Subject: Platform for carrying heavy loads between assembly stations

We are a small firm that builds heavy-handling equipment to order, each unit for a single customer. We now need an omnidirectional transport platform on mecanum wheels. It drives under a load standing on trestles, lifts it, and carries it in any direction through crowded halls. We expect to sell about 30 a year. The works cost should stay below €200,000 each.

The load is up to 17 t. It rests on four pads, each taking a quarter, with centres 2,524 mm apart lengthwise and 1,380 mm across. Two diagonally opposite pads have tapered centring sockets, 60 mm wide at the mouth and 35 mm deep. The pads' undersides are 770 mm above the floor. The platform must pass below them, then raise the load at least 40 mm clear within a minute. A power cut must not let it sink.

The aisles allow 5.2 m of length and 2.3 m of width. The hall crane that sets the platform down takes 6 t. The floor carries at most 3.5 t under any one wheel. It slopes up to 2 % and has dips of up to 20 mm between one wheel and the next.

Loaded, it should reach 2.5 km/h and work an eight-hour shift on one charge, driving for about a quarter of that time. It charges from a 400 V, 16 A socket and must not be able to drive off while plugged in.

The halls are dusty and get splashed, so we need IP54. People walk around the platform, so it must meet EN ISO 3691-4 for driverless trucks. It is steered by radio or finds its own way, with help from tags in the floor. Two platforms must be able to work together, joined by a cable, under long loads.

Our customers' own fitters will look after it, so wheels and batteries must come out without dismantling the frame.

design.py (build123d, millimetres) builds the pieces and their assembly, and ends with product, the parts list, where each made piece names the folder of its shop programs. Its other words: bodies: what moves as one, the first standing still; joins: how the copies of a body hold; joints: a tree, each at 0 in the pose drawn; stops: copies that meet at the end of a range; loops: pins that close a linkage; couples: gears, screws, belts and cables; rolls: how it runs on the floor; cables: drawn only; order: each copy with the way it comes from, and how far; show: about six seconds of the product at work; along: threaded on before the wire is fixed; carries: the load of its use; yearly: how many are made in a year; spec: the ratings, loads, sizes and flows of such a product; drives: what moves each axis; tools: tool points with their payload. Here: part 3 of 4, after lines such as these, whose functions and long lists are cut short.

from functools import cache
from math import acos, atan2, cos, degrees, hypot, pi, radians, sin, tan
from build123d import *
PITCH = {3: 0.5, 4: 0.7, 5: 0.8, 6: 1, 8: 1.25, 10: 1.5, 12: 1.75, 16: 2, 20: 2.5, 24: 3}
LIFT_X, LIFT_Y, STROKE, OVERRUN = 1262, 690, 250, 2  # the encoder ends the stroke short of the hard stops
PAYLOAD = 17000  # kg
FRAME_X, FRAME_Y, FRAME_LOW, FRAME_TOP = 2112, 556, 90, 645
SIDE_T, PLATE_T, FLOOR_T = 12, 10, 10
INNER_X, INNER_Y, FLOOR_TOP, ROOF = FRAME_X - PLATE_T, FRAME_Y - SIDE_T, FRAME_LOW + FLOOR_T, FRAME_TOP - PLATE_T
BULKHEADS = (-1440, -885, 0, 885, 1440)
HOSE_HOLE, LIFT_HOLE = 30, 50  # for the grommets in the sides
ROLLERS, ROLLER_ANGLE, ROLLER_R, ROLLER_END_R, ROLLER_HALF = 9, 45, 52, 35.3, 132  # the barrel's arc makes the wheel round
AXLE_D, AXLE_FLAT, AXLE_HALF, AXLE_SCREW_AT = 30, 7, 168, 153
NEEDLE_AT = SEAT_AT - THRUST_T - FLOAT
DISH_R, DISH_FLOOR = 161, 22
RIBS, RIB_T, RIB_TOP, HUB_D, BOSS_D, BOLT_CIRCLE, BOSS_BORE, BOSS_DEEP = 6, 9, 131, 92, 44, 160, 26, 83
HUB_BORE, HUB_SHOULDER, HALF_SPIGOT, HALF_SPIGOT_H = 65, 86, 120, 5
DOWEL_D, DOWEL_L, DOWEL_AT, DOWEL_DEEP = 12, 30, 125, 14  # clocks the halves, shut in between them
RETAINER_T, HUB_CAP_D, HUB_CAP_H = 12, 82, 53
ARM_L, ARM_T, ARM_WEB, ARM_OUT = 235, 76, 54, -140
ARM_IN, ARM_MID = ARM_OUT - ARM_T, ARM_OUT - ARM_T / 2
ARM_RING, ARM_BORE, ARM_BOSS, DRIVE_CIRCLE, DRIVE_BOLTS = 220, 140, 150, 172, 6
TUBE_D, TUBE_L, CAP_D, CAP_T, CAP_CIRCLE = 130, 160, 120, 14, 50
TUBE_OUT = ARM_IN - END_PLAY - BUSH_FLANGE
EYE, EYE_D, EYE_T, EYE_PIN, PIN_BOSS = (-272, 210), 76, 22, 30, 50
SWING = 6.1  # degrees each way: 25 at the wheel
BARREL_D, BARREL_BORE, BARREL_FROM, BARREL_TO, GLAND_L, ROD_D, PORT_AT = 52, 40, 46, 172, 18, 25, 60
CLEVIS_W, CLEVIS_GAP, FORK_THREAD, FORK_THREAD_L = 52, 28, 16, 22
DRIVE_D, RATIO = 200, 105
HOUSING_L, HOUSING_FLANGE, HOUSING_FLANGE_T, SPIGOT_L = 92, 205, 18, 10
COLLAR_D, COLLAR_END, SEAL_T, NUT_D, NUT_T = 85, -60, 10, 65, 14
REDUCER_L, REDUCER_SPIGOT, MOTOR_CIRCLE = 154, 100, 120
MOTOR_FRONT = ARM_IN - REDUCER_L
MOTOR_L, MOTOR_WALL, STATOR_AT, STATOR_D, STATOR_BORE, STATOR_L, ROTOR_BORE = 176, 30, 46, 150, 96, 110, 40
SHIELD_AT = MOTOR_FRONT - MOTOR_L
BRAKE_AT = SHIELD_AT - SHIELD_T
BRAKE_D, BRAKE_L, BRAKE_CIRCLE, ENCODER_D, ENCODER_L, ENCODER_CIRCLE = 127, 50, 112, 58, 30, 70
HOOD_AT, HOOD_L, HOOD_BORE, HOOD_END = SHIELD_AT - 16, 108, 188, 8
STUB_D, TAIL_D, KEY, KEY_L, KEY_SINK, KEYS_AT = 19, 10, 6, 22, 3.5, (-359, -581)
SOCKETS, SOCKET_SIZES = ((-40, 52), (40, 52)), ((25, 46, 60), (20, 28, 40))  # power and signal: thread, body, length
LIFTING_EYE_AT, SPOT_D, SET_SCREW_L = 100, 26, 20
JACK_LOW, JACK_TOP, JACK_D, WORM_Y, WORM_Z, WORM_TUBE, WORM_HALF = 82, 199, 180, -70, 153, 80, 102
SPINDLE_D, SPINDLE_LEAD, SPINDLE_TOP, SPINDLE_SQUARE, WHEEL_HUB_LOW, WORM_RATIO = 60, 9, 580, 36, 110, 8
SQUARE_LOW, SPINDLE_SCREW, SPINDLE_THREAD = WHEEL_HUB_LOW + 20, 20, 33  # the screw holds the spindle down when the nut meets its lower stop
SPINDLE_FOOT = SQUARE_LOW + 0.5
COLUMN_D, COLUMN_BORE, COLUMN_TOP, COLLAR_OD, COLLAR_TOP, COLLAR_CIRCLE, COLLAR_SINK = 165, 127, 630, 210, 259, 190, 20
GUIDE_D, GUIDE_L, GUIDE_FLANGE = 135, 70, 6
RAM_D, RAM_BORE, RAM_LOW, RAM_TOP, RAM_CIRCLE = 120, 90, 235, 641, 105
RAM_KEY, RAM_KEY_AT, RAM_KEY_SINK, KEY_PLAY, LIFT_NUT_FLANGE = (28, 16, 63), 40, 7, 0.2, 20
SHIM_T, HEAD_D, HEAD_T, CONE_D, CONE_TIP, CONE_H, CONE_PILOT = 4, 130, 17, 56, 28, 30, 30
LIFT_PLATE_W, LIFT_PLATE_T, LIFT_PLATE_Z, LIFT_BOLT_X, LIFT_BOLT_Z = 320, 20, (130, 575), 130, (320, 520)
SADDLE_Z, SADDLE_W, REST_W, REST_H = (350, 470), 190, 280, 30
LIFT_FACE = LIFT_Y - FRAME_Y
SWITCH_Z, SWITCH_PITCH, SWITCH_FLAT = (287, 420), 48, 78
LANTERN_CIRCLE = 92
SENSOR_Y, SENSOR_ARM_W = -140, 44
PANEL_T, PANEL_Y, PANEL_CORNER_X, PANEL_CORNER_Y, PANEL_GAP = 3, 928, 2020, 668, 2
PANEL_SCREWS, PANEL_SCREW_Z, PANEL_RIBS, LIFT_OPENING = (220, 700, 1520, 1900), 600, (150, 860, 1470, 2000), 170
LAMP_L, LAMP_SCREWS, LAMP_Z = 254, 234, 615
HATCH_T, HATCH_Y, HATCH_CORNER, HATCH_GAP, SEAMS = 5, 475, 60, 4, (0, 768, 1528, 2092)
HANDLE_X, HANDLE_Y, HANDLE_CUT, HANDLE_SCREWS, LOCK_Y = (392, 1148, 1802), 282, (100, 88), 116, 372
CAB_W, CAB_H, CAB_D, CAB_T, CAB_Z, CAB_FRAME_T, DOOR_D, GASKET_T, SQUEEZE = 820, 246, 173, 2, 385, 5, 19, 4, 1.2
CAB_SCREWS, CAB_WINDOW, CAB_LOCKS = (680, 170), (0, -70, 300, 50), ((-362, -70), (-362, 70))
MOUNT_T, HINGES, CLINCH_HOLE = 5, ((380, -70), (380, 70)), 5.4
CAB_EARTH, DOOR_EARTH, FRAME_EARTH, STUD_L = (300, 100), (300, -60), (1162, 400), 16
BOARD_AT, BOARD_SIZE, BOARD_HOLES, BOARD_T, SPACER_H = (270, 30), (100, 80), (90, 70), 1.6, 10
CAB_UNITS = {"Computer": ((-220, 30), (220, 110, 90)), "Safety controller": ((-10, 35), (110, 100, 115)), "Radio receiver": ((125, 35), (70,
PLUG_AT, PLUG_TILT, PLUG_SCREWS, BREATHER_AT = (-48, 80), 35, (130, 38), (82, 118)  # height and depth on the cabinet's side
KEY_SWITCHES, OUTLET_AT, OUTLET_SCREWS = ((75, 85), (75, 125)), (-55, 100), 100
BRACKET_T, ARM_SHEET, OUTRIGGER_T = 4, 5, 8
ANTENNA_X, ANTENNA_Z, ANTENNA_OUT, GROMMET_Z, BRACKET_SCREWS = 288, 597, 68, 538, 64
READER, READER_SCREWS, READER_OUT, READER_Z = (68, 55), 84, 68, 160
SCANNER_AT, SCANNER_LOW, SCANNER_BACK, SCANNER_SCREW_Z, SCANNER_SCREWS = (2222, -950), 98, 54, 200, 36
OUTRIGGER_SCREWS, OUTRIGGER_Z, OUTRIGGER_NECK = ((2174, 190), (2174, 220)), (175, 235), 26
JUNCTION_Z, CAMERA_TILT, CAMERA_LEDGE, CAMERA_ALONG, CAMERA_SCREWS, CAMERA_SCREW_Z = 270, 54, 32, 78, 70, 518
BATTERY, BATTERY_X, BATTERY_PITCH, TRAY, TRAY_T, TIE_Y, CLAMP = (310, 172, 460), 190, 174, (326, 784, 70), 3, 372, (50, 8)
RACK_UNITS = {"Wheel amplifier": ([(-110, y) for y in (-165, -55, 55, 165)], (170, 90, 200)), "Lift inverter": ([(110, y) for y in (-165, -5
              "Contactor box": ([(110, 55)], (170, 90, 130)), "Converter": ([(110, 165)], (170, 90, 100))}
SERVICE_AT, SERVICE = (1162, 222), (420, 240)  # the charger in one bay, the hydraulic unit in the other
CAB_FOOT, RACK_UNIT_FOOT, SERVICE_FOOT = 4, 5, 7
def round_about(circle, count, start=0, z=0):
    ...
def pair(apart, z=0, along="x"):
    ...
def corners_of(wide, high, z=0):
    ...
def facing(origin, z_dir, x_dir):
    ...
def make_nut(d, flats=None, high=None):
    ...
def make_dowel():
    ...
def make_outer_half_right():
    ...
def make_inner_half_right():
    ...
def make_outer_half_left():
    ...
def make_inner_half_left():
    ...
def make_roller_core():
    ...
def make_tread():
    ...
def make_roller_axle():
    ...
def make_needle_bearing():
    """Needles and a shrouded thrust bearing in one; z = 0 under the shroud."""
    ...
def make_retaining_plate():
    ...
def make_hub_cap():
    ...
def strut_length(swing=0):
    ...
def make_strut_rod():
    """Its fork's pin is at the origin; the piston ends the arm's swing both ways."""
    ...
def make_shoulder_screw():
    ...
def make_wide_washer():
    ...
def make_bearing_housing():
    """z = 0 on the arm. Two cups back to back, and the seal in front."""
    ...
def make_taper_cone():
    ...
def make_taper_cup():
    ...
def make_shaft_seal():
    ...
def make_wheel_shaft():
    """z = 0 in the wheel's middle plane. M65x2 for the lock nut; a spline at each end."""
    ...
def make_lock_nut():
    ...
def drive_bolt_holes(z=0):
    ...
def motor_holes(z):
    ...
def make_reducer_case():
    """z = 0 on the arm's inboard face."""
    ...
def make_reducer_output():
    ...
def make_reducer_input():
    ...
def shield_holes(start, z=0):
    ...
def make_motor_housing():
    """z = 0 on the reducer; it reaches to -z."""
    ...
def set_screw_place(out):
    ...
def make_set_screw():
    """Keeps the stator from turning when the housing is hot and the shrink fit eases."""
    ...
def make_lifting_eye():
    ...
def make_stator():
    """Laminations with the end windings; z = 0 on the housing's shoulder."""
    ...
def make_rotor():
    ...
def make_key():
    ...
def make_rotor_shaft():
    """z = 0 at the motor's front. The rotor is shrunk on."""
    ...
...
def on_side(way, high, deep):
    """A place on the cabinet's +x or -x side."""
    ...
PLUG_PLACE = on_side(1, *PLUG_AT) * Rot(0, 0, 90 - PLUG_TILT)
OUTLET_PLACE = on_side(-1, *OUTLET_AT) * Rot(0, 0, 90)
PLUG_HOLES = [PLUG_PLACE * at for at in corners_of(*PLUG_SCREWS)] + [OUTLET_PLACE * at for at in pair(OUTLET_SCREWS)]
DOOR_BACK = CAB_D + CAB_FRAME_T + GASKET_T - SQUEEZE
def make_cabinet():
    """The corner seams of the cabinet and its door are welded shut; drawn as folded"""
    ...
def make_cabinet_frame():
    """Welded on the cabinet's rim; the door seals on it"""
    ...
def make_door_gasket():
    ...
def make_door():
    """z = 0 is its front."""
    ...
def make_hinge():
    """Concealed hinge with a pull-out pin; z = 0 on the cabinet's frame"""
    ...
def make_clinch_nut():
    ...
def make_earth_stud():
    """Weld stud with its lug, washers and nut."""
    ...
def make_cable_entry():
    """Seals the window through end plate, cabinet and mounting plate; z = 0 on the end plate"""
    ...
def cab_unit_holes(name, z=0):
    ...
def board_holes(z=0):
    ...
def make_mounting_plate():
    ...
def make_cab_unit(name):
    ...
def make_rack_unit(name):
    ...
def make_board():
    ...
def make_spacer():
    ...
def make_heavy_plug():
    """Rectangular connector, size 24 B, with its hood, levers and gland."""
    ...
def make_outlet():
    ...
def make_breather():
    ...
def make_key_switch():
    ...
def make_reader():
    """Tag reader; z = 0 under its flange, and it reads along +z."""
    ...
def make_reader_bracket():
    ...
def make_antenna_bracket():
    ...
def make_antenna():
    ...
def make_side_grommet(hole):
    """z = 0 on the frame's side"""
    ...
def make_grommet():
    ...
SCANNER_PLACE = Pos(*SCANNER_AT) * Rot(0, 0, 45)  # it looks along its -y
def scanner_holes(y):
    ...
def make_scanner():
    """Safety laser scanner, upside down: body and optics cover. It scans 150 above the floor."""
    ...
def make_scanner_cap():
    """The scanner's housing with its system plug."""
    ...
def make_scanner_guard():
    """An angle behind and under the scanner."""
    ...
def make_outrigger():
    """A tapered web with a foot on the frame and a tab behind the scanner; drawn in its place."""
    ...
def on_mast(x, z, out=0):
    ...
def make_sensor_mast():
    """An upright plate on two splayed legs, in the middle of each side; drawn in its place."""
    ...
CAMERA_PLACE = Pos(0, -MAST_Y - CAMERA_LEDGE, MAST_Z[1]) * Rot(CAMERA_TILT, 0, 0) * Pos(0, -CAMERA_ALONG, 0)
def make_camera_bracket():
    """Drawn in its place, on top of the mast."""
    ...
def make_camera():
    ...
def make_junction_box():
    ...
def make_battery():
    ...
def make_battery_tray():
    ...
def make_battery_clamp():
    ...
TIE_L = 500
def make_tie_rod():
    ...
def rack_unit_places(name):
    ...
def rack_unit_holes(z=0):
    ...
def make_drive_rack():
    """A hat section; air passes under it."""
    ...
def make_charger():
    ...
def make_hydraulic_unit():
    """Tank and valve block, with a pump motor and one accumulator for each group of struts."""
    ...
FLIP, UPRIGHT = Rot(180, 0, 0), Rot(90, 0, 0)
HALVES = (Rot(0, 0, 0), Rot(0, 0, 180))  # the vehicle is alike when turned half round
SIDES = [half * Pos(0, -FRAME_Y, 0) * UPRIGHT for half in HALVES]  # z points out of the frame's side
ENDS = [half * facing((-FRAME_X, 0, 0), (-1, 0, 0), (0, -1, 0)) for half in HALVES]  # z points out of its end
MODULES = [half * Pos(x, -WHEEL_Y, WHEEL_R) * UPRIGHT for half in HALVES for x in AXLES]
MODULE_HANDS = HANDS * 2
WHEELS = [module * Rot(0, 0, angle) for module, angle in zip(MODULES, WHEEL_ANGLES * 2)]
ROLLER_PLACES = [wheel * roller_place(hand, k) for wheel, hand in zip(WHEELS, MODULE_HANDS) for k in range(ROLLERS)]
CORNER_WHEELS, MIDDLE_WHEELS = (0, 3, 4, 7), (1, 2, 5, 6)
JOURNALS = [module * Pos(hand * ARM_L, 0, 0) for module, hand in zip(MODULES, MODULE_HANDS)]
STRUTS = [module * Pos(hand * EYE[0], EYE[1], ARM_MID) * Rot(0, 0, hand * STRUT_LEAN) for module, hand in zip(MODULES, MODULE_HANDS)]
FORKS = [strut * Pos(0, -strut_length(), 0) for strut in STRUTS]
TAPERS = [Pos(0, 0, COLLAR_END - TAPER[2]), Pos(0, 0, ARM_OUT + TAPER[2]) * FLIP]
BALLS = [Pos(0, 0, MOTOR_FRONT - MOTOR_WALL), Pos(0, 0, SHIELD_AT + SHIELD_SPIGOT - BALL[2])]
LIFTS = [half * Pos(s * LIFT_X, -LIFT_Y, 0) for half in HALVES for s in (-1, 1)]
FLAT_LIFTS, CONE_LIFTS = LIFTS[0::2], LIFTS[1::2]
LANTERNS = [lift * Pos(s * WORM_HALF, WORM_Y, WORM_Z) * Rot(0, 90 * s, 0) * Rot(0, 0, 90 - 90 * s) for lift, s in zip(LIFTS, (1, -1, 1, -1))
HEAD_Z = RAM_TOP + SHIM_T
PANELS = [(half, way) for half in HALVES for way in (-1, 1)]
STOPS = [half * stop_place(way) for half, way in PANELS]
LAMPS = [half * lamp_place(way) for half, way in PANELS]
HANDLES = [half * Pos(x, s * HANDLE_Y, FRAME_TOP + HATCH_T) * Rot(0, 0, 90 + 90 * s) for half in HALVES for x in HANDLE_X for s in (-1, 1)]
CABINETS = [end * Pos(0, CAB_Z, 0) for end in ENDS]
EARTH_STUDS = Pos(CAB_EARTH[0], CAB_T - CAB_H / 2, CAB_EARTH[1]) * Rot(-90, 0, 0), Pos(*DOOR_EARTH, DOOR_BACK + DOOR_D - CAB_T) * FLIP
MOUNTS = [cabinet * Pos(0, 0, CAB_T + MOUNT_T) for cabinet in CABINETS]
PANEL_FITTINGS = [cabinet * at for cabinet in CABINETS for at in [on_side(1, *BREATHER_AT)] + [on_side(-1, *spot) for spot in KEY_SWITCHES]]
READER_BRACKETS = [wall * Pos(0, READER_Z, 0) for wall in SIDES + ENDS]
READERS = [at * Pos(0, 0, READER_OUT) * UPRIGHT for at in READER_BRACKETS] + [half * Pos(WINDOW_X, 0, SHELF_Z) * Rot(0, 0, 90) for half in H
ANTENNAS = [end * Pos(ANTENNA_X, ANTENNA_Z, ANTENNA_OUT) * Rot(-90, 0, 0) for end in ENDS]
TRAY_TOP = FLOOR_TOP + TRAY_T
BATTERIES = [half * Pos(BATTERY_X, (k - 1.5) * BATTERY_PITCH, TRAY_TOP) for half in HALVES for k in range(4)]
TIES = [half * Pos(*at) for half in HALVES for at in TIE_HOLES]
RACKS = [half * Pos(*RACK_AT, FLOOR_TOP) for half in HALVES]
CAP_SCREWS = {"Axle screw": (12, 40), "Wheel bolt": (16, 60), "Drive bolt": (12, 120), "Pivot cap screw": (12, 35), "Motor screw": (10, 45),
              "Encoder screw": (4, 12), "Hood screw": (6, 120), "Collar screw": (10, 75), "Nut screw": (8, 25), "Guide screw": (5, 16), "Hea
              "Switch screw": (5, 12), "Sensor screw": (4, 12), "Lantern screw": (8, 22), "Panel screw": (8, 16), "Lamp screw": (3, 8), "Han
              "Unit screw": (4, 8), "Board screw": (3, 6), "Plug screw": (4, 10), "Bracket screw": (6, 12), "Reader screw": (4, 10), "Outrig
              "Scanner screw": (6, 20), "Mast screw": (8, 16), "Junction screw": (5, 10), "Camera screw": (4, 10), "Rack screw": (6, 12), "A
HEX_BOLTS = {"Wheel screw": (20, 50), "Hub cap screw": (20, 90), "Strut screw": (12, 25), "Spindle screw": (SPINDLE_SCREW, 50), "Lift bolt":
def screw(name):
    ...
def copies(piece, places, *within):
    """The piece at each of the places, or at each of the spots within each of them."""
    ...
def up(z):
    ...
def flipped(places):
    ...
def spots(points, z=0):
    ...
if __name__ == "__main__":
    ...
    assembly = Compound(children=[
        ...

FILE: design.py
        *copies(make_strut_rod(), FORKS),  # Strut rod
        *copies(make_shoulder_screw(), FORKS, up(CLEVIS_W / 2)),  # Fork screw
        *copies(make_nut(FORK_THREAD, high=8), FORKS, up(-CLEVIS_W / 2) * FLIP),  # Fork nut
        *copies(make_wide_washer(), STRUTS, up(EYE_T / 2 + 0.2)),  # Strut washer
        *copies(screw("Strut screw"), STRUTS, up(EYE_T / 2 + 3.2)),  # Strut screw
        *copies(make_bearing_housing(), MODULES, up(ARM_OUT)),  # Bearing housing
        *copies(make_taper_cup(), MODULES, *TAPERS),  # Bearing cup
        *copies(make_taper_cone(), MODULES, *TAPERS),  # Bearing cone
        *copies(make_shaft_seal(), MODULES, up(ARM_OUT + HOUSING_L - SEAL_T)),  # Shaft seal
        *copies(make_wheel_shaft(), WHEELS),  # Wheel shaft
        *copies(make_lock_nut(), WHEELS, up(ARM_OUT - NUT_T)),  # Lock nut
        *copies(screw("Drive bolt"), MODULES, *drive_bolt_holes(ARM_OUT + HOUSING_FLANGE_T)),  # Drive bolt
        *copies(make_reducer_case(), MODULES, up(ARM_IN)),  # Reducer
        *copies(make_reducer_output(), WHEELS, up(ARM_IN)),  # Reducer carrier
        *copies(make_reducer_input(), MODULES, up(ARM_IN)),  # Reducer sun
        *copies(make_motor_housing(), MODULES, up(MOTOR_FRONT)),  # Motor housing
        *copies(screw("Motor screw"), MODULES, *flipped(motor_holes(MOTOR_FRONT - MOTOR_WALL))),  # Motor screw
        *copies(make_lifting_eye(), MODULES, Pos(0, DRIVE_D / 2 - 1, MOTOR_FRONT - LIFTING_EYE_AT) * Rot(-90, 0, 0)),  # Lifting eye
        *copies(make_stator(), MODULES, up(MOTOR_FRONT - STATOR_AT)),  # Stator
        *copies(make_set_screw(), MODULES, up(MOTOR_FRONT) * set_screw_place(STATOR_D / 2 + SET_SCREW_L)),  # Stator screw
        *copies(make_rotor(), MODULES, up(MOTOR_FRONT - STATOR_AT - STATOR_L)),  # Rotor
        *copies(make_rotor_shaft(), MODULES, up(MOTOR_FRONT)),  # Rotor shaft
        *copies(make_key(), MODULES, *[up(z) for z in KEYS_AT]),  # Key
        *copies(make_ball_outer(), MODULES, *BALLS),  # Motor bearing outer
        *copies(make_ball_inner(), MODULES, *BALLS),  # Motor bearing inner
        *copies(make_bearing_shield(), MODULES, up(SHIELD_AT)),  # Bearing shield
        *copies(screw("Shield screw"), MODULES, *flipped(shield_holes(45, BRAKE_AT))),  # Shield screw
        *copies(make_brake(), MODULES, up(BRAKE_AT)),  # Brake
        *copies(make_brake_disc(), MODULES, up(BRAKE_AT)),  # Brake disc
        *copies(screw("Brake screw"), MODULES, *flipped(brake_holes(BRAKE_AT - BRAKE_L))),  # Brake screw
        *copies(make_encoder(), MODULES, up(BRAKE_AT - BRAKE_L)),  # Encoder
        *copies(make_encoder_hub(), MODULES, up(BRAKE_AT - BRAKE_L - ENCODER_L + 3)),  # Encoder hub
        *copies(screw("Encoder screw"), MODULES, *flipped(pair(ENCODER_CIRCLE, BRAKE_AT - BRAKE_L - 4))),  # Encoder screw
        *copies(make_drive_hood(), MODULES, up(HOOD_AT)),  # Drive hood
        *copies(screw("Hood screw"), MODULES, *flipped(shield_holes(0, HOOD_AT - HOOD_L))),  # Hood screw
        *copies(make_socket(*SOCKET_SIZES[0]), MODULES, Pos(*SOCKETS[0], HOOD_AT - HOOD_L) * FLIP),  # Power socket
        *copies(make_socket(*SOCKET_SIZES[1]), MODULES, Pos(*SOCKETS[1], HOOD_AT - HOOD_L) * FLIP),  # Signal socket
        *copies(make_outer_half_right(), WHEELS[0::2]),  # Outer half right
        *copies(make_outer_half_left(), WHEELS[1::2]),  # Outer half left
        *copies(make_inner_half_right(), WHEELS[0::2], FLIP),  # Inner half right
        *copies(make_inner_half_left(), WHEELS[1::2], FLIP),  # Inner half left
        *copies(make_dowel(), WHEELS, Pos(DOWEL_AT, 0, -DOWEL_L / 2)),  # Dowel
        *copies(screw("Wheel bolt"), WHEELS, *flipped(round_about(BOLT_CIRCLE, RIBS, z=2 - DISH_FLOOR))),  # Wheel bolt
        *copies(make_retaining_plate(), [WHEELS[i] for i in MIDDLE_WHEELS], up(HUB_SHOULDER)),  # Retaining plate
        *copies(screw("Wheel screw"), [WHEELS[i] for i in MIDDLE_WHEELS], up(HUB_SHOULDER + RETAINER_T)),  # Wheel screw
        *copies(make_hub_cap(), [WHEELS[i] for i in CORNER_WHEELS], up(HUB_SHOULDER)),  # Hub cap
        *copies(screw("Hub cap screw"), [WHEELS[i] for i in CORNER_WHEELS], up(HUB_SHOULDER + HUB_CAP_H)),  # Hub cap screw
        *copies(make_tread(), ROLLER_PLACES),  # Tread
        *copies(make_roller_core(), ROLLER_PLACES),  # Roller core
        *copies(make_needle_bearing(), ROLLER_PLACES, up(NEEDLE_AT), FLIP * up(NEEDLE_AT)),  # Needle bearing
        *copies(make_roller_axle(), ROLLER_PLACES),  # Roller axle
        *copies(screw("Axle screw"), ROLLER_PLACES, *[Pos(AXLE_FLAT, 0, s * AXLE_SCREW_AT) * Rot(0, 90, 0) for s in (1, -1)]),  # Axle screw
        *copies(make_lift_plate(), LIFTS, Pos(0, LIFT_FACE, 0) * UPRIGHT),  # Lift plate
        *copies(make_column_saddle(), LIFTS, *[up(z) for z in SADDLE_Z]),  # Column saddle
        *copies(make_column(), LIFTS),  # Column
        *copies(make_column_collar(), LIFTS, up(JACK_TOP)),  # Column collar
        *copies(screw("Collar screw"), LIFTS, *collar_holes(COLLAR_TOP)),  # Collar screw
        *copies(make_jack(), LIFTS),  # Jack
        *copies(make_jack_wheel(), LIFTS),  # Jack wheel
        *copies(make_jack_worm(), LIFTS, Pos(0, WORM_Y, WORM_Z) * Rot(0, 90, 0)),  # Jack worm
        *copies(make_spindle(), LIFTS),  # Spindle
        *copies(screw("Spindle screw"), LIFTS, up(WHEEL_HUB_LOW) * FLIP),  # Spindle screw
        *copies(make_spindle_nut(), LIFTS, up(RAM_LOW)),  # Spindle nut
        *copies(screw("Nut screw"), LIFTS, *flipped(ram_holes(RAM_LOW - LIFT_NUT_FLANGE + 9))),  # Nut screw
        *copies(make_ram(), LIFTS, up(RAM_LOW)),  # Ram
        *copies(make_ram_key(), LIFTS, up(RAM_LOW)),  # Ram key
        *copies(make_guide_bush(), LIFTS, up(COLUMN_TOP)),  # Guide bush
        *copies(screw("Guide screw"), LIFTS, *guide_holes(COLUMN_TOP + GUIDE_FLANGE)),  # Guide screw
        *copies(make_wiper(), LIFTS, up(COLUMN_TOP + 1)),  # Wiper
        *copies(make_head_shim(), FLAT_LIFTS, up(RAM_TOP)),  # Head shim
        *copies(make_sensor_arm(), CONE_LIFTS, up(RAM_TOP)),  # Sensor arm
        *copies(make_lift_head(), LIFTS, up(HEAD_Z)),  # Lift head
        *copies(screw("Head screw"), LIFTS, *ram_holes(HEAD_Z + HEAD_T - 9)),  # Head screw
        *copies(make_centring_cone(), CONE_LIFTS, up(HEAD_Z + HEAD_T)),  # Centring cone
        *copies(screw("Cone screw"), CONE_LIFTS, up(HEAD_Z + HEAD_T + CONE_H - 14)),  # Cone screw
        *copies(make_load_sensor(), CONE_LIFTS, Pos(0, SENSOR_Y, HEAD_Z)),  # Load sensor
        *copies(screw("Sensor screw"), CONE_LIFTS, *[Pos(0, SENSOR_Y) * at for at in pair(24, HEAD_Z + 8)]),  # Sensor screw
        *copies(make_column_switch(), LIFTS, *[on_column(z, SWITCH_FLAT) for z in SWITCH_Z]),  # Column switch
        *copies(screw("Switch screw"), LIFTS, *[on_column(z, SWITCH_FLAT) * at for z in SWITCH_Z for at in pair(SWITCH_PITCH - 12, 5)]),  # Switch screw
        *copies(make_lift_motor_right(), FLAT_LIFTS),  # Lift motor right
        *copies(make_lift_motor_left(), CONE_LIFTS),  # Lift motor left
        *copies(make_lift_motor_shaft(), LANTERNS),  # Lift motor shaft
        *copies(screw("Lantern screw"), LANTERNS, *round_about(LANTERN_CIRCLE, 4, 45, 10)),  # Lantern screw
        *copies(screw("Lift bolt"), SIDES, *spots(LIFT_BOLTS, LIFT_PLATE_T)),  # Lift bolt
        *copies(make_nut(16), SIDES, *flipped(spots(LIFT_BOLTS, -SIDE_T))),  # Lift nut
        *copies(make_side_panel_left(), HALVES, up(FRAME_TOP)),  # Side panel left
        *copies(make_side_panel_right(), HALVES, up(FRAME_TOP)),  # Side panel right
        *[half * facing((way * x, -FRAME_Y, FRAME_TOP - PANEL_T), (-1, 0, 0), (0, -1, 0)) * rib for rib in [make_panel_rib()] for half, way in PANELS for x in PANEL_RIBS],  # Panel rib
        *copies(screw("Panel screw"), SIDES, *spots(PANEL_HOLES, PANEL_T)),  # Panel screw
        *copies(make_stop_body(), STOPS),  # Stop switch
        *copies(make_stop_button(), STOPS),  # Stop button
        *copies(make_nut(22, 28, 6), STOPS, up(-PANEL_T) * FLIP),  # Stop nut
        *copies(make_lamp(), LAMPS),  # Light strip
        *copies(make_lamp_lens(), LAMPS, up(5)),  # Light strip lens
        *copies(screw("Lamp screw"), LAMPS, *pair(LAMP_SCREWS, 5)),  # Lamp screw
        *copies(make_battery_hatch(), HALVES, up(FRAME_TOP)),  # Battery hatch
        *copies(make_middle_hatch(), HALVES, up(FRAME_TOP)),  # Middle hatch
        *copies(make_end_hatch(), HALVES, up(FRAME_TOP)),  # End hatch
        *copies(make_handle(), HANDLES),  # Handle
        *copies(screw("Handle screw"), HANDLES, *pair(HANDLE_SCREWS, 1.5)),  # Handle screw
        *copies(make_hatch_lock(), spots(LOCKS, FRAME_TOP + HATCH_T)),  # Hatch lock
        *copies(make_cabinet(), CABINETS),  # Cabinet
        *copies(make_cabinet_frame(), CABINETS, up(CAB_D)),  # Cabinet frame
        *copies(make_door_gasket(), CABINETS, up(CAB_D + CAB_FRAME_T)),  # Door gasket
        *copies(make_door(), CABINETS, up(DOOR_BACK + DOOR_D)),  # Door
        *copies(make_door_lock(), CABINETS, *spots(CAB_LOCKS, DOOR_BACK + DOOR_D)),  # Door lock
        *copies(make_hinge(), CABINETS, *spots(HINGES, CAB_D + CAB_FRAME_T)),  # Door hinge
        *copies(make_earth_stud(), CABINETS, *EARTH_STUDS),  # Earth stud
        *copies(make_earth_stud(), [Pos(*FRAME_EARTH, FLOOR_TOP)]),  # Earth stud
        *copies(make_cable_entry(), CABINETS, Pos(*CAB_WINDOW[:2])),  # Cable entry
        *copies(make_mounting_plate(), MOUNTS, up(-MOUNT_T)),  # Mounting plate
        *copies(screw("Cabinet screw"), MOUNTS, *corners_of(*CAB_SCREWS)),  # Cabinet screw
        *copies(make_cab_unit("Computer"), MOUNTS, Pos(*CAB_UNITS["Computer"][0])),  # Computer
        *copies(make_cab_unit("Safety controller"), MOUNTS, Pos(*CAB_UNITS["Safety controller"][0])),  # Safety controller
        *copies(make_cab_unit("Radio receiver"), MOUNTS, Pos(*CAB_UNITS["Radio receiver"][0])),  # Radio receiver
        *copies(screw("Unit screw"), MOUNTS, *[at for name in CAB_UNITS for at in cab_unit_holes(name, CAB_FOOT)]),  # Unit screw
        *copies(make_spacer(), MOUNTS, *board_holes()),  # Board spacer
        *copies(make_board(), MOUNTS, Pos(*BOARD_AT, SPACER_H)),  # Switching board
        *copies(screw("Board screw"), MOUNTS, *board_holes(SPACER_H + BOARD_T)),  # Board screw
        *copies(make_heavy_plug(), CABINETS, PLUG_PLACE),  # Coupling plug
        *copies(make_outlet(), CABINETS, OUTLET_PLACE),  # Service socket
        *copies(screw("Plug screw"), CABINETS, *[at * up(6) for at in PLUG_HOLES]),  # Plug screw
        *copies(make_clinch_nut(), CABINETS, *[at * up(-CAB_T) * FLIP for at in PLUG_HOLES]),  # Plug nut
        *copies(make_breather(), CABINETS, on_side(1, *BREATHER_AT)),  # Breather
        *copies(make_key_switch(), CABINETS, *[on_side(-1, *at) for at in KEY_SWITCHES]),  # Key switch
        *copies(make_nut(22, 28, 6), PANEL_FITTINGS, up(-CAB_T) * FLIP),  # Fitting nut
        *copies(make_reader_bracket(), READER_BRACKETS),  # Reader bracket
        *copies(make_reader(), READERS),  # Tag reader
        *copies(screw("Reader screw"), READERS, *pair(READER_SCREWS, 6)),  # Reader screw
        *copies(make_antenna_bracket(), ENDS, Pos(ANTENNA_X, ANTENNA_Z)),  # Antenna bracket
        *copies(screw("Bracket screw"), SIDES + ENDS, *spots(READER_HOLES, BRACKET_T)),  # Bracket screw
        *copies(screw("Bracket screw"), ENDS, *spots(ANTENNA_HOLES, BRACKET_T)),  # Bracket screw
        *copies(make_antenna(), ANTENNAS),  # Antenna
        *copies(make_nut(16, 22, 6), ANTENNAS, up(-BRACKET_T) * FLIP),  # Antenna nut
        *copies(make_grommet(), ENDS, Pos(ANTENNA_X, GROMMET_Z)),  # Grommet
        *copies(make_side_grommet(HOSE_HOLE), SIDES, *spots(HOSE_HOLES)),  # Hose grommet
        *copies(make_side_grommet(LIFT_HOLE), SIDES, *spots(LIFT_HOLES)),  # Lift grommet
        *copies(make_outrigger(), HALVES),  # Outrigger
        *copies(screw("Outrigger screw"), SIDES, *spots(OUTRIGGER_SCREWS, OUTRIGGER_T)),  # Outrigger screw
        *copies(make_scanner_guard(), HALVES, SCANNER_PLACE),  # Scanner guard
        *copies(make_scanner(), HALVES, SCANNER_PLACE),  # Scanner
        *copies(make_scanner_cap(), HALVES, SCANNER_PLACE),  # Scanner housing

        *copies(screw("Scanner screw"), HALVES, *[SCANNER_PLACE * at for at in scanner_holes(SCANNER_BACK + ARM_SHEET + OUTRIGGER_T)]),  # Scanner screw
        *copies(make_sensor_mast(), HALVES),  # Sensor mast
        *copies(screw("Mast screw"), SIDES, *spots(MAST_HOLES, ARM_SHEET)),  # Mast screw
        *copies(make_junction_box(), HALVES, on_mast(0, JUNCTION_Z)),  # Junction box
        *copies(screw("Junction screw"), HALVES, *[on_mast(0, JUNCTION_Z + s * 42, 5) for s in (-1, 1)]),  # Junction screw
        *copies(make_camera_bracket(), HALVES),  # Camera bracket
        *copies(make_camera(), HALVES, CAMERA_PLACE),  # Camera
        *copies(screw("Camera screw"), HALVES, *flipped([CAMERA_PLACE * at for at in pair(CAMERA_SCREWS, -BRACKET_T)] + [on_mast(s * BRACKET_SCREWS / 2, CAMERA_SCREW_Z, -ARM_SHEET) for s in (-1, 1)])),  # Camera screw
        *copies(make_battery_tray(), HALVES, Pos(BATTERY_X, 0, FLOOR_TOP)),  # Battery tray
        *copies(make_battery(), BATTERIES),  # Battery
        *copies(make_tie_rod(), TIES, up(FRAME_LOW + TIE_L)),  # Tie rod
        *copies(make_battery_clamp(), HALVES, Pos(BATTERY_X, 0, TRAY_TOP + BATTERY[2])),  # Battery clamp
        *copies(make_nut(10), TIES, up(TRAY_TOP), up(TRAY_TOP + BATTERY[2] + CLAMP[1])),  # Tie nut
        *copies(make_drive_rack(), RACKS),  # Drive rack
        *copies(screw("Rack screw"), HALVES, *spots(RACK_HOLES, FLOOR_TOP + ARM_SHEET)),  # Rack screw
        *copies(make_rack_unit("Wheel amplifier"), RACKS, *rack_unit_places("Wheel amplifier")),  # Wheel amplifier
        *copies(make_rack_unit("Lift inverter"), RACKS, *rack_unit_places("Lift inverter")),  # Lift inverter
        *copies(make_rack_unit("Contactor box"), RACKS, *rack_unit_places("Contactor box")),  # Contactor box
        *copies(make_rack_unit("Converter"), RACKS, *rack_unit_places("Converter")),  # Converter
        *copies(screw("Amplifier screw"), RACKS, *rack_unit_holes(RACK_UNIT_FOOT)),  # Amplifier screw
        Pos(*SERVICE_AT, FLOOR_TOP) * make_charger(),  # Charger-1
        HALVES[1] * Pos(*SERVICE_AT, FLOOR_TOP) * make_hydraulic_unit(),  # Hydraulic unit-1
        *copies(screw("Service screw"), HALVES, *spots(SERVICE_HOLES, FLOOR_TOP + SERVICE_FOOT)),  # Service screw
    ])


# ================================================================ product
def one(name, i):
    return f"{name}-{i + 1}"


def some(name, i, count):
    """The copies that belong to the i-th wheel, lift or half."""
    return [one(name, i * count + k) for k in range(count)]


def each(i, *names):
    return [one(name, i) for name in names]


def point(place, *at):
    return [round(v, 3) for v in (place * Pos(*at)).position]


def way(place, *along):
    return [round(v, 6) for v in (place * Pos(*(along or (0, 0, 1)))).position - place.position]


def put(names, place=None, travel=0, along=(0, 0, 1)):
    step = {"put": [names] if isinstance(names, str) else names}
    return step if place is None else step | {"from": way(place, *along), "travel": travel}


def lead(names, place, *moves):
    """A way in of several straight moves, listed from the place outward."""
    return put(names) | {"path": [way(place, *move) for move in moves]}


def group(name, *steps):
    return {"group": name, "steps": list(steps)}


def threads(d, deep, places, male=False, pitch=None):
    """Threads that start at each place and run along its -z."""
    return [{"male": male, "d": d, "pitch": pitch or PITCH[d], "from": point(at, 0, 0, 0), "to": point(at, 0, 0, -deep)} for at in places]


def made(material, finish, *names):
    return {name: {"folder": name.lower().replace(" ", "_"), "material": material, "finish": finish} for name in names}


def bought(what, finish, grams, material="steel", **more):
    return {"bought": what, "finish": finish, "material": material, "grams": grams, **more}


def handed(name, i):
    return one(f"{name} {'right' if i % 2 == 0 else 'left'}", i // 2)


GREY, ORANGE, BLACK, LIGHT, CAST = "#4e5b66 paint", "#e8641e paint", "#17171a paint", "#cfd3d6 paint", "#c4c6c8 paint"
S355, S235, HERE, TOP, BACK = "structural steel S355", "mild steel S235", Pos(), (0, 0, 1), (0, 0, -1)
REDUCER = "planetary reducer, three stages, 105:1, 1500 Nm"
MOTOR = "frameless servo motor 150 x 110, 48 V 2.7 kW, 9 Nm, 16 Nm peak"
BRAKE, ENCODER = "spring-applied brake 16 Nm, 24 V 30 W", "hollow-shaft safety encoder 58 mm with clamp ring, 24 V"
STRUT, JACK, LEAD_SCREW = "hydraulic cylinder 40/25 x 100, 250 bar", "worm gearbox of a 100 kN screw jack, 8:1", "lead screw Tr 60x9 with bronze flange nut"
LIFT_MOTOR = "bevel gear motor 4:1, 48 V 1.5 kW, with brake and absolute encoder"
STOP, LAMP, SCANNER = "emergency stop button 22 mm, two break contacts, 24 V", "LED light strip 24 V 5 W", "safety laser scanner 270 deg, 24 V 8 W"

pieces = {
    **made(S355, GREY, "Floor plate", "Top plate", "Side plate", "End plate", "Bulkhead", "Tube stay", "Ledge", "Reader shelf", "Pivot tube", "Strut pin", "Panel rib", "Lift rest"),
    **made(S355, BLACK, "Lift plate", "Column saddle", "Column", "Column collar", "Head shim", "Sensor arm", "Outrigger"),
    **made("aluminium A356", CAST, "Outer half right", "Outer half left", "Inner half right", "Inner half left"),
    **made("rubber", "#7d5238 rubber", "Tread"),
    **made(S355, "steel", "Roller core"),
    **made("alloy steel 42CrMo4", "steel", "Roller axle", "Wheel shaft", "Pivot journal"),
    **made("steel C45", "steel", "Rotor shaft"),
    **made("steel C45", "zinc steel", "Retaining plate", "Hub cap", "Pivot cap", "Lift head"),
    **made("steel C45", "blackened steel", "Centring cone"),
    **made("ductile iron", BLACK, "Swing arm"),
    **made(S355, BLACK, "Bearing housing"),
    **made("aluminium 6061-T6", "aluminium", "Motor housing", "Bearing shield", "Drive hood"),
    **made(S355, "chrome", "Ram"),
    **made("phosphor bronze", "bronze", "Guide bush"),
    **made(S235, BLACK, "Reader bracket", "Antenna bracket", "Scanner guard", "Sensor mast", "Battery tray", "Battery clamp"),
    **made(S235, "#3b2f78 paint", "Camera bracket"),
    **made(S235, ORANGE, "Side panel left", "Side panel right", "Battery hatch", "Middle hatch", "End hatch"),
    **made("steel DC01", LIGHT, "Cabinet", "Door"),
    **made(S235, LIGHT, "Cabinet frame"),
    **made(S235, "zinc steel", "Mounting plate", "Drive rack"),
    **made("foam", "black rubber", "Door gasket"),
    **made("FR4", "green", "Switching board"),
    **{name: {"bought": f"ISO4762 M{d}x{long}"} for name, (d, long) in CAP_SCREWS.items()},
    **{name: {"bought": f"ISO4017 M{d}x{long}"} for name, (d, long) in HEX_BOLTS.items()},
    "Lift nut": {"bought": "ISO4032 M16"},
    "Hoist nut": {"bought": "ISO4032 M24"},
    "Fork nut": {"bought": f"ISO4035 M{FORK_THREAD}"},
    "Plug nut": {"bought": "CLINCH M4"},
    "Dowel": {"bought": f"ISO2338 {DOWEL_D}x{DOWEL_L}"},
    "Stator screw": {"bought": f"ISO4026 M8x{SET_SCREW_L}"},  # with a cup point that bites
    "Tie nut": {"bought": "ISO4032 M10"},
    "Tie rod": {"bought": f"ROD M10x{TIE_L}"},
    "Motor bearing outer": {"bought": "BEARING 6205"},
    "Motor bearing inner": {"bought": "BEARING 6205"},
    "Needle bearing": bought("combined needle and thrust bearing NKX 30-Z, 30 x 42 x 30", "steel", 150),
    "Pivot bush": bought("flanged bronze bush 90 x 100 x 50", "bronze", 800, "bronze"),
    "Lug bush": bought("wrapped bronze bush 20 x 23 x 20", "bronze", 17, "bronze"),
    "Strut barrel": bought(STRUT, BLACK, 2200),
    "Strut rod": bought(STRUT, "blackened steel", 1100),
    "Fork screw": bought("shoulder screw ISO 7379 20 x 40, M16", "blackened steel", 200, threads=threads(FORK_THREAD, FORK_THREAD_L, [up(-(CLEVIS_W + CLEVIS_GAP) / 2)], True)),
    "Strut washer": bought("wide washer ISO 7093 M12", "zinc steel", 22),
    "Bearing cup": bought("taper roller bearing 32014, 70 x 110 x 25", "steel", 330),
    "Bearing cone": bought("taper roller bearing 32014, 70 x 110 x 25", "steel", 510),
    "Shaft seal": bought("radial shaft seal 85 x 110 x 10 with dust lip", "black rubber", 50, "rubber NBR"),
    "Lock nut": bought("shaft nut with locking insert KMK 13, M65x2", "steel", 200, threads=threads(NUT_D, NUT_T, [up(NUT_T)], pitch=2)),
    "Reducer": bought(REDUCER, "#b9bcbf paint", 17000, threads=threads(12, 30, drive_bolt_holes()) + threads(10, 20, flipped(motor_holes(-REDUCER_L)))),
    "Reducer carrier": bought(REDUCER, "steel", 13000),
    "Reducer sun": bought(REDUCER, "steel", 400),
    "Lifting eye": bought("eye bolt DIN 580 M8", "zinc steel", 60, threads=threads(8, 13, [HERE], True)),
    "Stator": bought(MOTOR, "copper", 8200),
    "Rotor": bought(MOTOR, "steel", 4300),
    "Key": bought("parallel key DIN 6885 A 6 x 6 x 22", "steel", 6),
    "Brake": bought(BRAKE, "blackened steel", 3000, threads=threads(4, 10, flipped(pair(ENCODER_CIRCLE, -BRAKE_L)))),
    "Brake disc": bought(BRAKE, "steel", 350),
    "Encoder": bought(ENCODER, "black plastic", 200, "aluminium"),
    "Encoder hub": bought(ENCODER, "steel", 40),
    "Power socket": bought("keyed motor connector, size 1.5, with plug, 75 A", "nickel", 380, "brass", threads=threads(SOCKET_SIZES[0][0], HOOD_END, [HERE], True, 1.5)),
    "Signal socket": bought("keyed encoder connector, size 1, with plug, 24 V", "nickel", 120, "brass", threads=threads(SOCKET_SIZES[1][0], HOOD_END, [HERE], True, 1.5)),
    "Jack": bought(JACK, BLACK, 22000, threads=threads(10, 19, collar_holes(JACK_TOP)) + threads(8, 15, [Pos(0, WORM_Y, WORM_Z) * Rot(0, s, 0) * at for s in (-90, 90) for at in round_about(LANTERN_CIRCLE, 4, 45, WORM_HALF)])),
    "Jack wheel": bought(JACK, "bronze", 4200, "bronze"),
    "Jack worm": bought(JACK, "blackened steel", 1300),
    "Spindle": bought(LEAD_SCREW, "steel", 8000, threads=threads(SPINDLE_SCREW, SPINDLE_THREAD, [up(SPINDLE_FOOT) * FLIP])),
    "Spindle nut": bought(LEAD_SCREW, "bronze", 4000, "bronze"),
    "Ram key": bought("parallel key DIN 6885 A 28 x 16 x 63", "steel", 200),
    "Wiper": bought("rod wiper 120 x 128 x 5/7", "black rubber", 10, "rubber NBR"),
    "Load sensor": bought("inductive load presence sensor, 24 V", "#d9d43a plastic", 80, "PBT"),
    "Column switch": bought("inductive proximity sensor M12 with flange, 6 mm range, 24 V", "#d9c92a plastic", 40, "PBT"),
    "Lift motor right": bought(LIFT_MOTOR, BLACK, 33000),
    "Lift motor left": bought(LIFT_MOTOR, BLACK, 33000),
    "Lift motor shaft": bought(LIFT_MOTOR, "steel", 1500),
    "Stop switch": bought(STOP, "#e6c619 plastic", 50, "PA6", threads=threads(22, 14, [HERE], True, 1.5)),
    "Stop button": bought(STOP, "#c8202a plastic", 12, "PA6"),
    "Stop nut": bought("panel nut M22x1.5", "black plastic", 3, "PA6", threads=threads(22, 6, [up(6)], pitch=1.5)),
    "Fitting nut": bought("panel nut M22x1.5", "black plastic", 3, "PA6", threads=threads(22, 6, [up(6)], pitch=1.5)),
    "Light strip": bought(LAMP, "black plastic", 70, "aluminium"),
    "Light strip lens": bought(LAMP, "#f2f2ee plastic", 35, "PC"),
    "Handle": bought("recessed folding handle 132 x 108", "#3a3a3c paint", 320),
    "Hatch lock": bought("captive panel lock M10", "blackened steel", 45, threads=threads(10, 20, [HERE], True)),
    "Door lock": bought("captive panel lock M5 with seal", "chrome", 30, threads=threads(5, 30, [HERE], True)),
    "Door hinge": bought("concealed weld-on hinge, 120 deg", "zinc steel", 80),
    "Earth stud": bought("earth stud M6 x 16 with lug and nut", "copper", 12),
    "Cable entry": bought("split cable entry, IP54, 14 cables", "black rubber", 250, "rubber EPDM"),
    "Computer": bought("navigation and motion computer, 24 V 60 W", "#55585c paint", 2600, "aluminium"),
    "Safety controller": bought("safety controller, two channels, 24 V 10 W", "#e6c619 plastic", 700, "PC"),
    "Radio receiver": bought("radio remote and WLAN receiver, 24 V 6 W", "#8a8d90 plastic", 400, "PC"),
    "Board spacer": bought("hexagon spacer M3 x 10, male and female", "brass", 2, "brass", threads=threads(3, 3, [HERE], True) + threads(3, 7, [up(SPACER_H)])),
    "Coupling plug": bought("heavy-duty connector 24 B with hood, gasket and coding pins, 500 V 35 A", "#8d9194 paint", 600, "aluminium"),
    "Service socket": bought("service socket with flap and gasket, IP65, 24 V", "#f0f0ec plastic", 150, "PC"),
    "Breather": bought("pressure vent M22x1.5 with O-ring, IP67", "#7c8083 plastic", 10, "PA6", threads=threads(22, 12, [HERE], True, 1.5)),
    "Key switch": bought("selector switch 22 mm with panel gasket, IP65, 24 V", "black plastic", 60, "PA6", threads=threads(22, 14, [HERE], True, 1.5)),
    "Tag reader": bought("tag reader, 24 V 3 W", "black plastic", 300, "PBT"),
    "Antenna": bought("dome antenna 2.4 and 5 GHz", "#f4f4f0 plastic", 180, "ASA", threads=threads(16, 22, [HERE], True, 1.5)),
    "Antenna nut": bought("panel nut M16x1.5", "nickel", 10, "brass", threads=threads(16, 6, [up(6)], pitch=1.5)),
    "Grommet": bought("cable grommet 22 x 10", "black rubber", 6, "rubber EPDM"),
    "Hose grommet": bought("cable grommet 30 x 12", "black rubber", 8, "rubber EPDM"),
    "Lift grommet": bought("cable grommet 50 x 12", "black rubber", 15, "rubber EPDM"),
    "Scanner": bought(SCANNER, "black plastic", 750, "aluminium", threads=threads(6, 12, scanner_holes(SCANNER_BACK))),
    "Scanner housing": bought(SCANNER, "#f2d411 paint", 450, "aluminium"),
    "Junction box": bought("fieldbus junction box, six M12 sockets, 24 V", "#3d4046 plastic", 250, "PA6"),
    "Camera": bought("positioning camera, 24 V 10 W", "#f5801e paint", 600, "aluminium", threads=threads(4, 10, flipped(pair(CAMERA_SCREWS)))),
    "Battery": bought("lead-acid traction battery 12 V 240 Ah", "#3c3e40 plastic", 78000, "PP"),
    "Wheel amplifier": bought("servo amplifier 48 V 70 A, 140 A peak, with safe torque off", "#9aa0a4 paint", 3200, "aluminium"),
    "Lift inverter": bought("lift inverter 48 V 45 A, 80 A peak, with brake output", "#9aa0a4 paint", 2500, "aluminium"),
    "Contactor box": bought("isolator, 250 A fuse, branch fuses, two contactors 48 V 400 A and precharge", "#44474a plastic", 2800, "PC"),
    "Converter": bought("DC converter 48 V to 24 V 20 A", "aluminium", 1600, "aluminium"),
    "Charger": bought("isolating charger 400 V to 48 V 100 A, with mains fuses and drive-inhibit contact", "#6f7478 paint", 32000),
    "Hydraulic unit": bought("hydraulic levelling unit 48 V 0.8 kW with four accumulators", "#2c4f86 paint", 42000),
}
pieces["Strut rod"]["threads"] = threads(FORK_THREAD, (CLEVIS_W - CLEVIS_GAP) / 2, [up(-CLEVIS_GAP / 2)])
bodies, joins, joints, loops, couples, stops, drives, tools, order = {"frame": []}, [], [], [], [], [], [], [], []


def join(how, first, *others):
    joins.extend([first, other, how] for other in others)


def hinge(name, on, place, **more):
    joints.append({"name": name, "type": "hinge", "on": on, "moves": name, "at": point(place, 0, 0, 0), "axis": way(place), **more})


# ---------------------------------------------------------------- frame
order += [put("Floor plate-1"), put(some("Bulkhead", 0, 5), HERE, 600), put(some("Tube stay", 0, 8), HERE, 600)]
join("weld", "Floor plate-1", *some("Bulkhead", 0, 5), *some("Tube stay", 0, 8), *some("Side plate", 0, 2), *some("End plate", 0, 2), "Earth stud-5")
join("weld", "Top plate-1", *some("Side plate", 0, 2), *some("End plate", 0, 2), *some("Hoist nut", 0, 4))
for h, side in enumerate(SIDES):
    ribs = some("Panel rib", h, 2 * len(PANEL_RIBS)) + some("Lift rest", h, 2)
    order += [put(one("Side plate", h), side, 100), put(some("Pivot tube", h, 4), side, 200), put(some("Strut pin", h, 4), side, 60), put(ribs, side, 30)]
    join("weld", one("Side plate", h), *some("Bulkhead", 0, 5), *some("End plate", 0, 2), *some("Ledge", 0, 2), *some("Pivot tube", h, 4), *some("Strut pin", h, 4), *ribs)
    for stay, x in zip(some("Tube stay", h, 4), PIVOTS):
        join("weld", stay, one("Bulkhead", min(range(len(BULKHEADS)), key=lambda k: abs(BULKHEADS[k] - x * (1 - 2 * h)))))
    join("weld", one("End plate", 1 - h), *each(h, "Ledge", "Reader shelf"))
for h, end in enumerate(ENDS):
    order += [put(one("End plate", h), end, 150), put(one("Ledge", 1 - h), end, 150)]
order += [put(some("Reader shelf", 0, 2), HERE, 100), put("Earth stud-5", HERE, 600), group("roof", put("Top plate-1"), put(some("Hoist nut", 0, 4), HERE, 30, BACK)), put("@roof", HERE, 50)]
for h, side in enumerate(SIDES):
    grommets = some("Hose grommet", h, len(HOSE_HOLES)) + some("Lift grommet", h, len(LIFT_HOLES))
    join("snap", one("Side plate", h), *grommets)
    order.append(put(grommets, side, 30))

# ---------------------------------------------------------------- wheel modules
for i, (module, hand) in enumerate(zip(MODULES, MODULE_HANDS)):
    arm, wheel, rotor, strut, rod = (f"{name} {i + 1}" for name in ("arm", "wheel", "rotor", "strut", "strut rod"))
    corner = i in CORNER_WHEELS
    retainer = each(CORNER_WHEELS.index(i), "Hub cap", "Hub cap screw") if corner else each(MIDDLE_WHEELS.index(i), "Retaining plate", "Wheel screw")
    cups, cones, outers, inners, keys, bushes = (some(name, i, 2) for name in ("Bearing cup", "Bearing cone", "Motor bearing outer", "Motor bearing inner", "Key", "Pivot bush"))
    fasteners = {name: some(name, i, count) for name, count in (("Pivot cap screw", 3), ("Drive bolt", DRIVE_BOLTS), ("Motor screw", 4), ("Shield screw", 4), ("Brake screw", 3), ("Encoder screw", 2),
                                                                ("Hood screw", 4), ("Stator screw", 1), ("Power socket", 1), ("Signal socket", 1))}
    bodies[arm] = each(i, "Swing arm", "Lug bush", "Pivot journal", "Pivot cap", "Bearing housing", "Shaft seal", "Reducer", "Motor housing", "Lifting eye", "Stator", "Bearing shield", "Brake", "Encoder",
                       "Drive hood") + cups + outers + sum(fasteners.values(), [])
    bodies[wheel] = [handed("Outer half", i), handed("Inner half", i), *each(i, "Dowel", "Wheel shaft", "Lock nut", "Reducer carrier"), *cones, *retainer, *some("Wheel bolt", i, RIBS),
                     *some("Roller axle", i, ROLLERS), *some("Axle screw", i, 2 * ROLLERS)]
    bodies[rotor] = each(i, "Rotor shaft", "Rotor", "Reducer sun", "Brake disc", "Encoder hub") + inners + keys
    bodies[strut], bodies[rod] = each(i, "Strut barrel"), each(i, "Strut rod", "Fork screw", "Fork nut")
    join("weld", one("Tube stay", i), one("Pivot tube", i))
    join("press", one("Pivot tube", i), *bushes)
    join("press", one("Swing arm", i), *each(i, "Lug bush", "Pivot journal"))
    join("press", one("Bearing housing", i), *cups, one("Shaft seal", i))
    join("press", one("Wheel shaft", i), *cones, handed("Inner half", i))  # the central screw draws the wheel onto its seat, and is tightened to 300 Nm
    join("press", handed("Outer half", i), one("Dowel", i))
    join("press", one("Motor housing", i), one("Stator", i), outers[0])
    join("press", one("Bearing shield", i), outers[1])
    join("press", one("Rotor shaft", i), *each(i, "Rotor", "Reducer sun", "Brake disc"), *inners, *keys)
    join("clamp", *each(i, "Encoder hub", "Rotor shaft"))
    hinge(arm, "frame", JOURNALS[i] * up(TUBE_OUT - TUBE_L / 2), range=[-SWING, SWING], holds_by=each(i, "Strut barrel", "Strut rod"))  # by oil that linked struts share
    hinge(wheel, arm, module * up(ARM_OUT))
    hinge(rotor, arm, module * up(MOTOR_FRONT - MOTOR_L / 2))
    hinge(strut, "frame", STRUTS[i])
    joints.append({"name": rod, "type": "slide", "on": strut, "moves": rod, "at": point(STRUTS[i], 0, -BARREL_TO, 0), "axis": way(STRUTS[i], 0, -1, 0),
                   "range": [round(strut_length(s) - strut_length(), 2) for s in (-SWING, SWING)]})
    loops.append({"between": [rod, arm], "at": point(FORKS[i], 0, 0, 0), "axis": way(module)})
    stops += [{"joint": arm, "at": s, "between": each(i, "Strut barrel", "Strut rod")} for s in (-SWING, SWING)]
    couples.append({"follows": rotor, "drive": wheel, "ratio": RATIO, "between": each(i, "Reducer sun", "Reducer carrier"), "unit": True})
    drives.append({"joint": wheel, "by": each(i, "Stator", "Rotor"), "rated": 850, "peak": 1500, "speed": 166, "brake": True})
    out, inboard = (lambda names, travel: put(names, module, travel)), (lambda names, travel: put(names, module, travel, BACK))
    through_hatch = lambda names: lead(names, module, (0, 0, -120), (0, 250, 0), (-hand * ARM_L, 0, 0), (0, 200, 0))
    order += [
        group(f"hub {i + 1}", put(one("Bearing housing", i)), out([cups[0], cones[0]], 50), out(one("Shaft seal", i), 20), inboard([cups[1], cones[1]], 50), out(one("Wheel shaft", i), 180),
              inboard(one("Lock nut", i), 80)),
        group(f"shaft {i + 1}", put(one("Rotor shaft", i)), put(keys, module, 30, (1, 0, 0)), inboard(one("Rotor", i), 240), out([outers[0], inners[0]], 70), inboard([outers[1], inners[1]], 120)),
        group(f"module {i + 1}", put(one("Swing arm", i)), out(one("Lug bush", i), 70), out(one("Pivot journal", i), 260), out(f"@hub {i + 1}", 90),
              inboard(each(i, "Reducer", "Reducer carrier", "Reducer sun"), 60), out(fasteners["Drive bolt"], 230), inboard(one("Motor housing", i), 20), inboard(fasteners["Motor screw"], 180),
              inboard(one("Stator", i), 150), put(fasteners["Stator screw"], module, 40, (1, 0, 0)),
              inboard(f"@shaft {i + 1}", 220), inboard(one("Bearing shield", i), 120), inboard(fasteners["Shield screw"], 110),
              inboard(each(i, "Brake", "Brake disc"), 90), inboard(fasteners["Brake screw"], 90), inboard(each(i, "Encoder", "Encoder hub"), 40), inboard(fasteners["Encoder screw"], 50),
              inboard(one("Drive hood", i), 110), inboard(fasteners["Hood screw"], 130), inboard(each(i, "Power socket", "Signal socket"), 20),
              put(each(i, "Strut barrel", "Strut rod"), STRUTS[i], 260, (0, 1, 0)), out(one("Fork screw", i), 70), inboard(one("Fork nut", i), 20)),
        out(bushes[0], 60), through_hatch(bushes[1]), out(f"@module {i + 1}", 520), through_hatch(one("Pivot cap", i)), through_hatch(fasteners["Pivot cap screw"]),
        out(one("Strut washer", i), 30), out(one("Strut screw", i), 40), put(one("Lifting eye", i), HERE, 40)]
    steps = [put(handed("Outer half", i)), inboard(one("Dowel", i), 20), inboard(handed("Inner half", i), 20), inboard(some("Wheel bolt", i, RIBS), 170)]
    for n in range(i * ROLLERS, (i + 1) * ROLLERS):
        roller, at = f"roller {n + 1}", ROLLER_PLACES[n]
        needles = some("Needle bearing", n, 2)
        bodies[roller] = each(n, "Roller core", "Tread") + needles
        join("overmould", one("Tread", n), one("Roller core", n))
        join("press", one("Roller core", n), *needles)
        hinge(roller, wheel, at)
        order.append(group(roller, put(one("Roller core", n)), put(one("Tread", n), at, 270),
                           put(needles[0], at, 30), put(needles[1], at, 30, BACK), put(one("Roller axle", n), at, 310)))
        steps += [put(f"@{roller}", at, 130, (1, 0, 0)), put(some("Axle screw", n, 2), at, 80, (1, 0, 0))]
    order += [group(wheel, *steps), out(f"@{wheel}", 240), out(retainer[0], 60), out(retainer[1], 100)]

# ---------------------------------------------------------------- lifts
for j, at in enumerate(LIFTS):
    lift, spindle, worm, cone = f"lift {j + 1}", f"spindle {j + 1}", f"worm {j + 1}", j % 2
    motor, shim_copy, saddles, side = handed("Lift motor", j), one("Sensor arm" if cone else "Head shim", j // 2), some("Column saddle", j, 2), SIDES[j // 2]
    extras = [each(j // 2, "Centring cone", "Load sensor"), each(j // 2, "Cone screw") + some("Sensor screw", j // 2, 2)] if cone else []
    bodies[lift] = each(j, "Ram", "Ram key", "Spindle nut", "Lift head") + [shim_copy] + some("Nut screw", j, 4) + some("Head screw", j, 4) + sum(extras, [])
    bodies[spindle], bodies[worm] = each(j, "Spindle", "Jack wheel", "Spindle screw"), each(j, "Jack worm", "Lift motor shaft")
    join("weld", one("Column", j), one("Column collar", j), *saddles)
    join("weld", one("Lift plate", j), *saddles)
    join("press", one("Guide bush", j), one("Wiper", j))
    join("press", *each(j, "Ram", "Ram key"))
    joints.append({"name": lift, "type": "slide", "on": "frame", "moves": lift, "at": point(at, 0, 0, COLUMN_TOP), "axis": TOP, "range": [-OVERRUN, STROKE + OVERRUN]})
    hinge(spindle, "frame", at * up(WORM_Z))
    hinge(worm, "frame", at * Pos(0, WORM_Y, WORM_Z) * Rot(0, 90, 0))
    stops += [{"joint": lift, "at": end, "between": each(j, "Spindle nut", stop)} for end, stop in ((-OVERRUN, "Jack"), (STROKE + OVERRUN, "Column"))]
    couples += [{"follows": spindle, "drive": lift, "ratio": -360 / SPINDLE_LEAD, "between": each(j, "Spindle", "Spindle nut"), "unit": True},
                {"follows": worm, "drive": spindle, "ratio": WORM_RATIO, "between": each(j, "Jack worm", "Jack wheel"), "unit": True}]
    drives.append({"joint": lift, "by": [motor, one("Lift motor shaft", j)], "rated": 50000, "peak": 80000, "speed": 6.5, "brake": True})
    tools.append({"on": one("Lift head", j), "at": point(at, 0, 0, HEAD_Z + HEAD_T), "payload_kg": PAYLOAD / len(LIFTS)})
    order += [
        group(f"column {j + 1}", put(one("Column collar", j)), put(one("Column", j), at, 40), put(saddles, at, 80, (0, 1, 0)), put(one("Lift plate", j), at, 30, (0, 1, 0))),
        group(f"ram {j + 1}", put(each(j, "Spindle", "Spindle nut")), put(one("Ram", j), at, 360), put(some("Nut screw", j, 4), at, 140, BACK), put(one("Ram key", j), at, 20, (1, 0, 0))),
        group(lift, put(each(j, "Jack", "Jack wheel", "Jack worm")), put(f"@ram {j + 1}", at, 100), put(one("Spindle screw", j), at, 70, BACK), put(f"@column {j + 1}", at, 520),
              put(some("Collar screw", j, 6), at, 90), put(one("Guide bush", j), at, 90), put(some("Guide screw", j, 3), at, 30), put(one("Wiper", j), at, 20),
              put(shim_copy, at, 20), put(one("Lift head", j), at, 20), put(some("Head screw", j, 4), at, 40), *[put(names, at, 50) for names in extras],
              put(some("Column switch", j, 2), at, 40, (0, -1, 0)), put(some("Switch screw", j, 4), at, 40, (0, -1, 0)),
              put([motor, one("Lift motor shaft", j)], LANTERNS[j], 60),
              *[lead(copy, LANTERNS[j], (0, 0, 45), tuple(spot.position * 3)) for copy, spot in zip(some("Lantern screw", j, 4), round_about(LANTERN_CIRCLE, 4, 45))]),
        put(f"@{lift}", side, 400), put(some("Lift bolt", j, 4), side, 70), lead(some("Lift nut", j, 4), side, (0, 0, -230), (0, 400, 0))]

# ---------------------------------------------------------------- supply, cabinets, sensors and deck
order += [put(["Charger-1", "Hydraulic unit-1"], HERE, 600), put(some("Service screw", 0, 8), HERE, 600), put(some("Drive rack", 0, 2), HERE, 600), put(some("Rack screw", 0, 8), HERE, 600),
          put([copy for name, (places, _) in RACK_UNITS.items() for copy in some(name, 0, 2 * len(places))], HERE, 600), put(some("Amplifier screw", 0, 32), HERE, 600),
          put(some("Battery tray", 0, 2), HERE, 600), put(some("Tie rod", 0, 4), HERE, 600), put(some("Tie nut", 0, 8)[0::2], HERE, 600), put(some("Battery", 0, 8), HERE, 600),
          put(some("Battery clamp", 0, 2), HERE, 100), put(some("Tie nut", 0, 8)[1::2], HERE, 100), put(some("Tag reader", 2, 2), HERE, 100), put(some("Reader screw", 2, 4), HERE, 100)]
for n, wall in enumerate(SIDES + ENDS):
    order += [group(f"reader {n + 1}", put(one("Reader bracket", n)), put(one("Tag reader", n), READERS[n], 20), put(some("Reader screw", n, 2), READERS[n], 70)),
              put(f"@reader {n + 1}", wall, 250), put(some("Bracket screw", n, 2), wall, 250)]
for h, (half, side, end, cabinet) in enumerate(zip(HALVES, SIDES, ENDS, CABINETS)):
    nuts, plug_screws, plug_nuts, camera_screws = some("Fitting nut", h, 3), some("Plug screw", h, 6), some("Plug nut", h, 6), some("Camera screw", h, 4)
    hinges, studs = some("Door hinge", h, 2), some("Earth stud", h, 2)
    right, left = (lambda names, travel: put(names, cabinet, travel, (1, 0, 0))), (lambda names, travel: put(names, cabinet, travel, (-1, 0, 0)))
    joins += [[battery, one("Battery tray", h), "rests"] for battery in some("Battery", h, 4)]  # and the clamp holds them down
    join("weld", one("Cabinet", h), one("Cabinet frame", h), studs[0])
    join("weld", one("Cabinet frame", h), *hinges)
    join("weld", one("Door", h), *hinges, studs[1])
    join("press", one("Cabinet", h), *plug_nuts)
    join("glue", one("Cabinet frame", h), one("Door gasket", h))
    join("snap", one("End plate", h), *each(h, "Grommet", "Cable entry"))
    order += [
        group(f"cabinet {h + 1}", put(one("Cabinet", h)), lead(plug_nuts[:4], cabinet, (-50, 0, 0), (0, 0, 200)), lead(plug_nuts[4:], cabinet, (50, 0, 0), (0, 0, 200)), put(one("Mounting plate", h), end, 200),
              put(studs[0], end, 100), put(one("Cabinet frame", h), end, 20), put(hinges, end, 20), put(one("Door gasket", h), end, 40),
              right(each(h, "Coupling plug", "Breather"), 30), left(each(h, "Service socket") + some("Key switch", h, 2), 50), right(plug_screws[:4], 90), left(plug_screws[4:], 50),
              lead(nuts[0], cabinet, (-70, 0, 0), (0, 0, 150)), lead(nuts[1:], cabinet, (80, 0, 0), (0, 0, 150))),
        put(f"@cabinet {h + 1}", end, 250), put(some("Cabinet screw", h, 4), end, 200), put(one("Cable entry", h), end, 220),
        put(each(h, *CAB_UNITS) + some("Board spacer", h, 4), end, 200), put(one("Switching board", h), end, 200),
        put(some("Unit screw", h, 6) + some("Board screw", h, 4), end, 200), group(f"door {h + 1}", put(one("Door", h)), put(studs[1], end, 30, BACK)), put(f"@door {h + 1}", end, 30),
        put(some("Door lock", h, 2), end, 40), put(one("Grommet", h), end, 30), put(one("Antenna bracket", h), end, 250), put(some("Bracket screw", 4 + h, 2), end, 250),
        put(one("Antenna", h), HERE, 80), put(one("Antenna nut", h), HERE, 30, BACK),
        group(f"scanner {h + 1}", put(one("Outrigger", h)), put(one("Scanner guard", h), half * SCANNER_PLACE, 30, (0, -1, 0)),
              put(each(h, "Scanner", "Scanner housing"), half * SCANNER_PLACE, 140, (0, -1, 0)), put(some("Scanner screw", h, 2), half * SCANNER_PLACE, 30, (0, 1, 0))),
        put(f"@scanner {h + 1}", side, 100), put(some("Outrigger screw", h, 2), side, 40),
        group(f"camera {h + 1}", put(one("Camera bracket", h)), put(one("Camera", h), half * CAMERA_PLACE, 20), put(camera_screws[:2], half * CAMERA_PLACE, 20, BACK)),
        group(f"mast {h + 1}", put(one("Sensor mast", h)), put(f"@camera {h + 1}", side, 30), put(camera_screws[2:], side, 30, BACK), put(one("Junction box", h), side, 30),
              put(some("Junction screw", h, 2), side, 50)),
        put(f"@mast {h + 1}", side, 400), put(some("Mast screw", h, 4), side, 400)]
for n, (half, toward) in enumerate(PANELS):
    panel = one("Side panel right" if toward > 0 else "Side panel left", n // 2)
    join("glue", *each(n, "Light strip", "Light strip lens"))
    order += [group(f"panel {n + 1}", put(panel), put(each(n, "Stop switch", "Stop button"), STOPS[n], 60), put(one("Stop nut", n), STOPS[n], 50, BACK),
                    put(each(n, "Light strip", "Light strip lens"), LAMPS[n], 20), put(some("Lamp screw", n, 2), LAMPS[n], 20)),
              put(f"@panel {n + 1}", HERE, 150), put(some("Panel screw", n, len(PANEL_SCREWS)), SIDES[n // 2], 400)]
order += [put([copy for name in ("Battery hatch", "Middle hatch", "End hatch") for copy in some(name, 0, 2)], HERE, 60), put(some("Handle", 0, 12) + some("Hatch lock", 0, 12), HERE, 60),
          put(some("Handle screw", 0, 24), HERE, 60)]
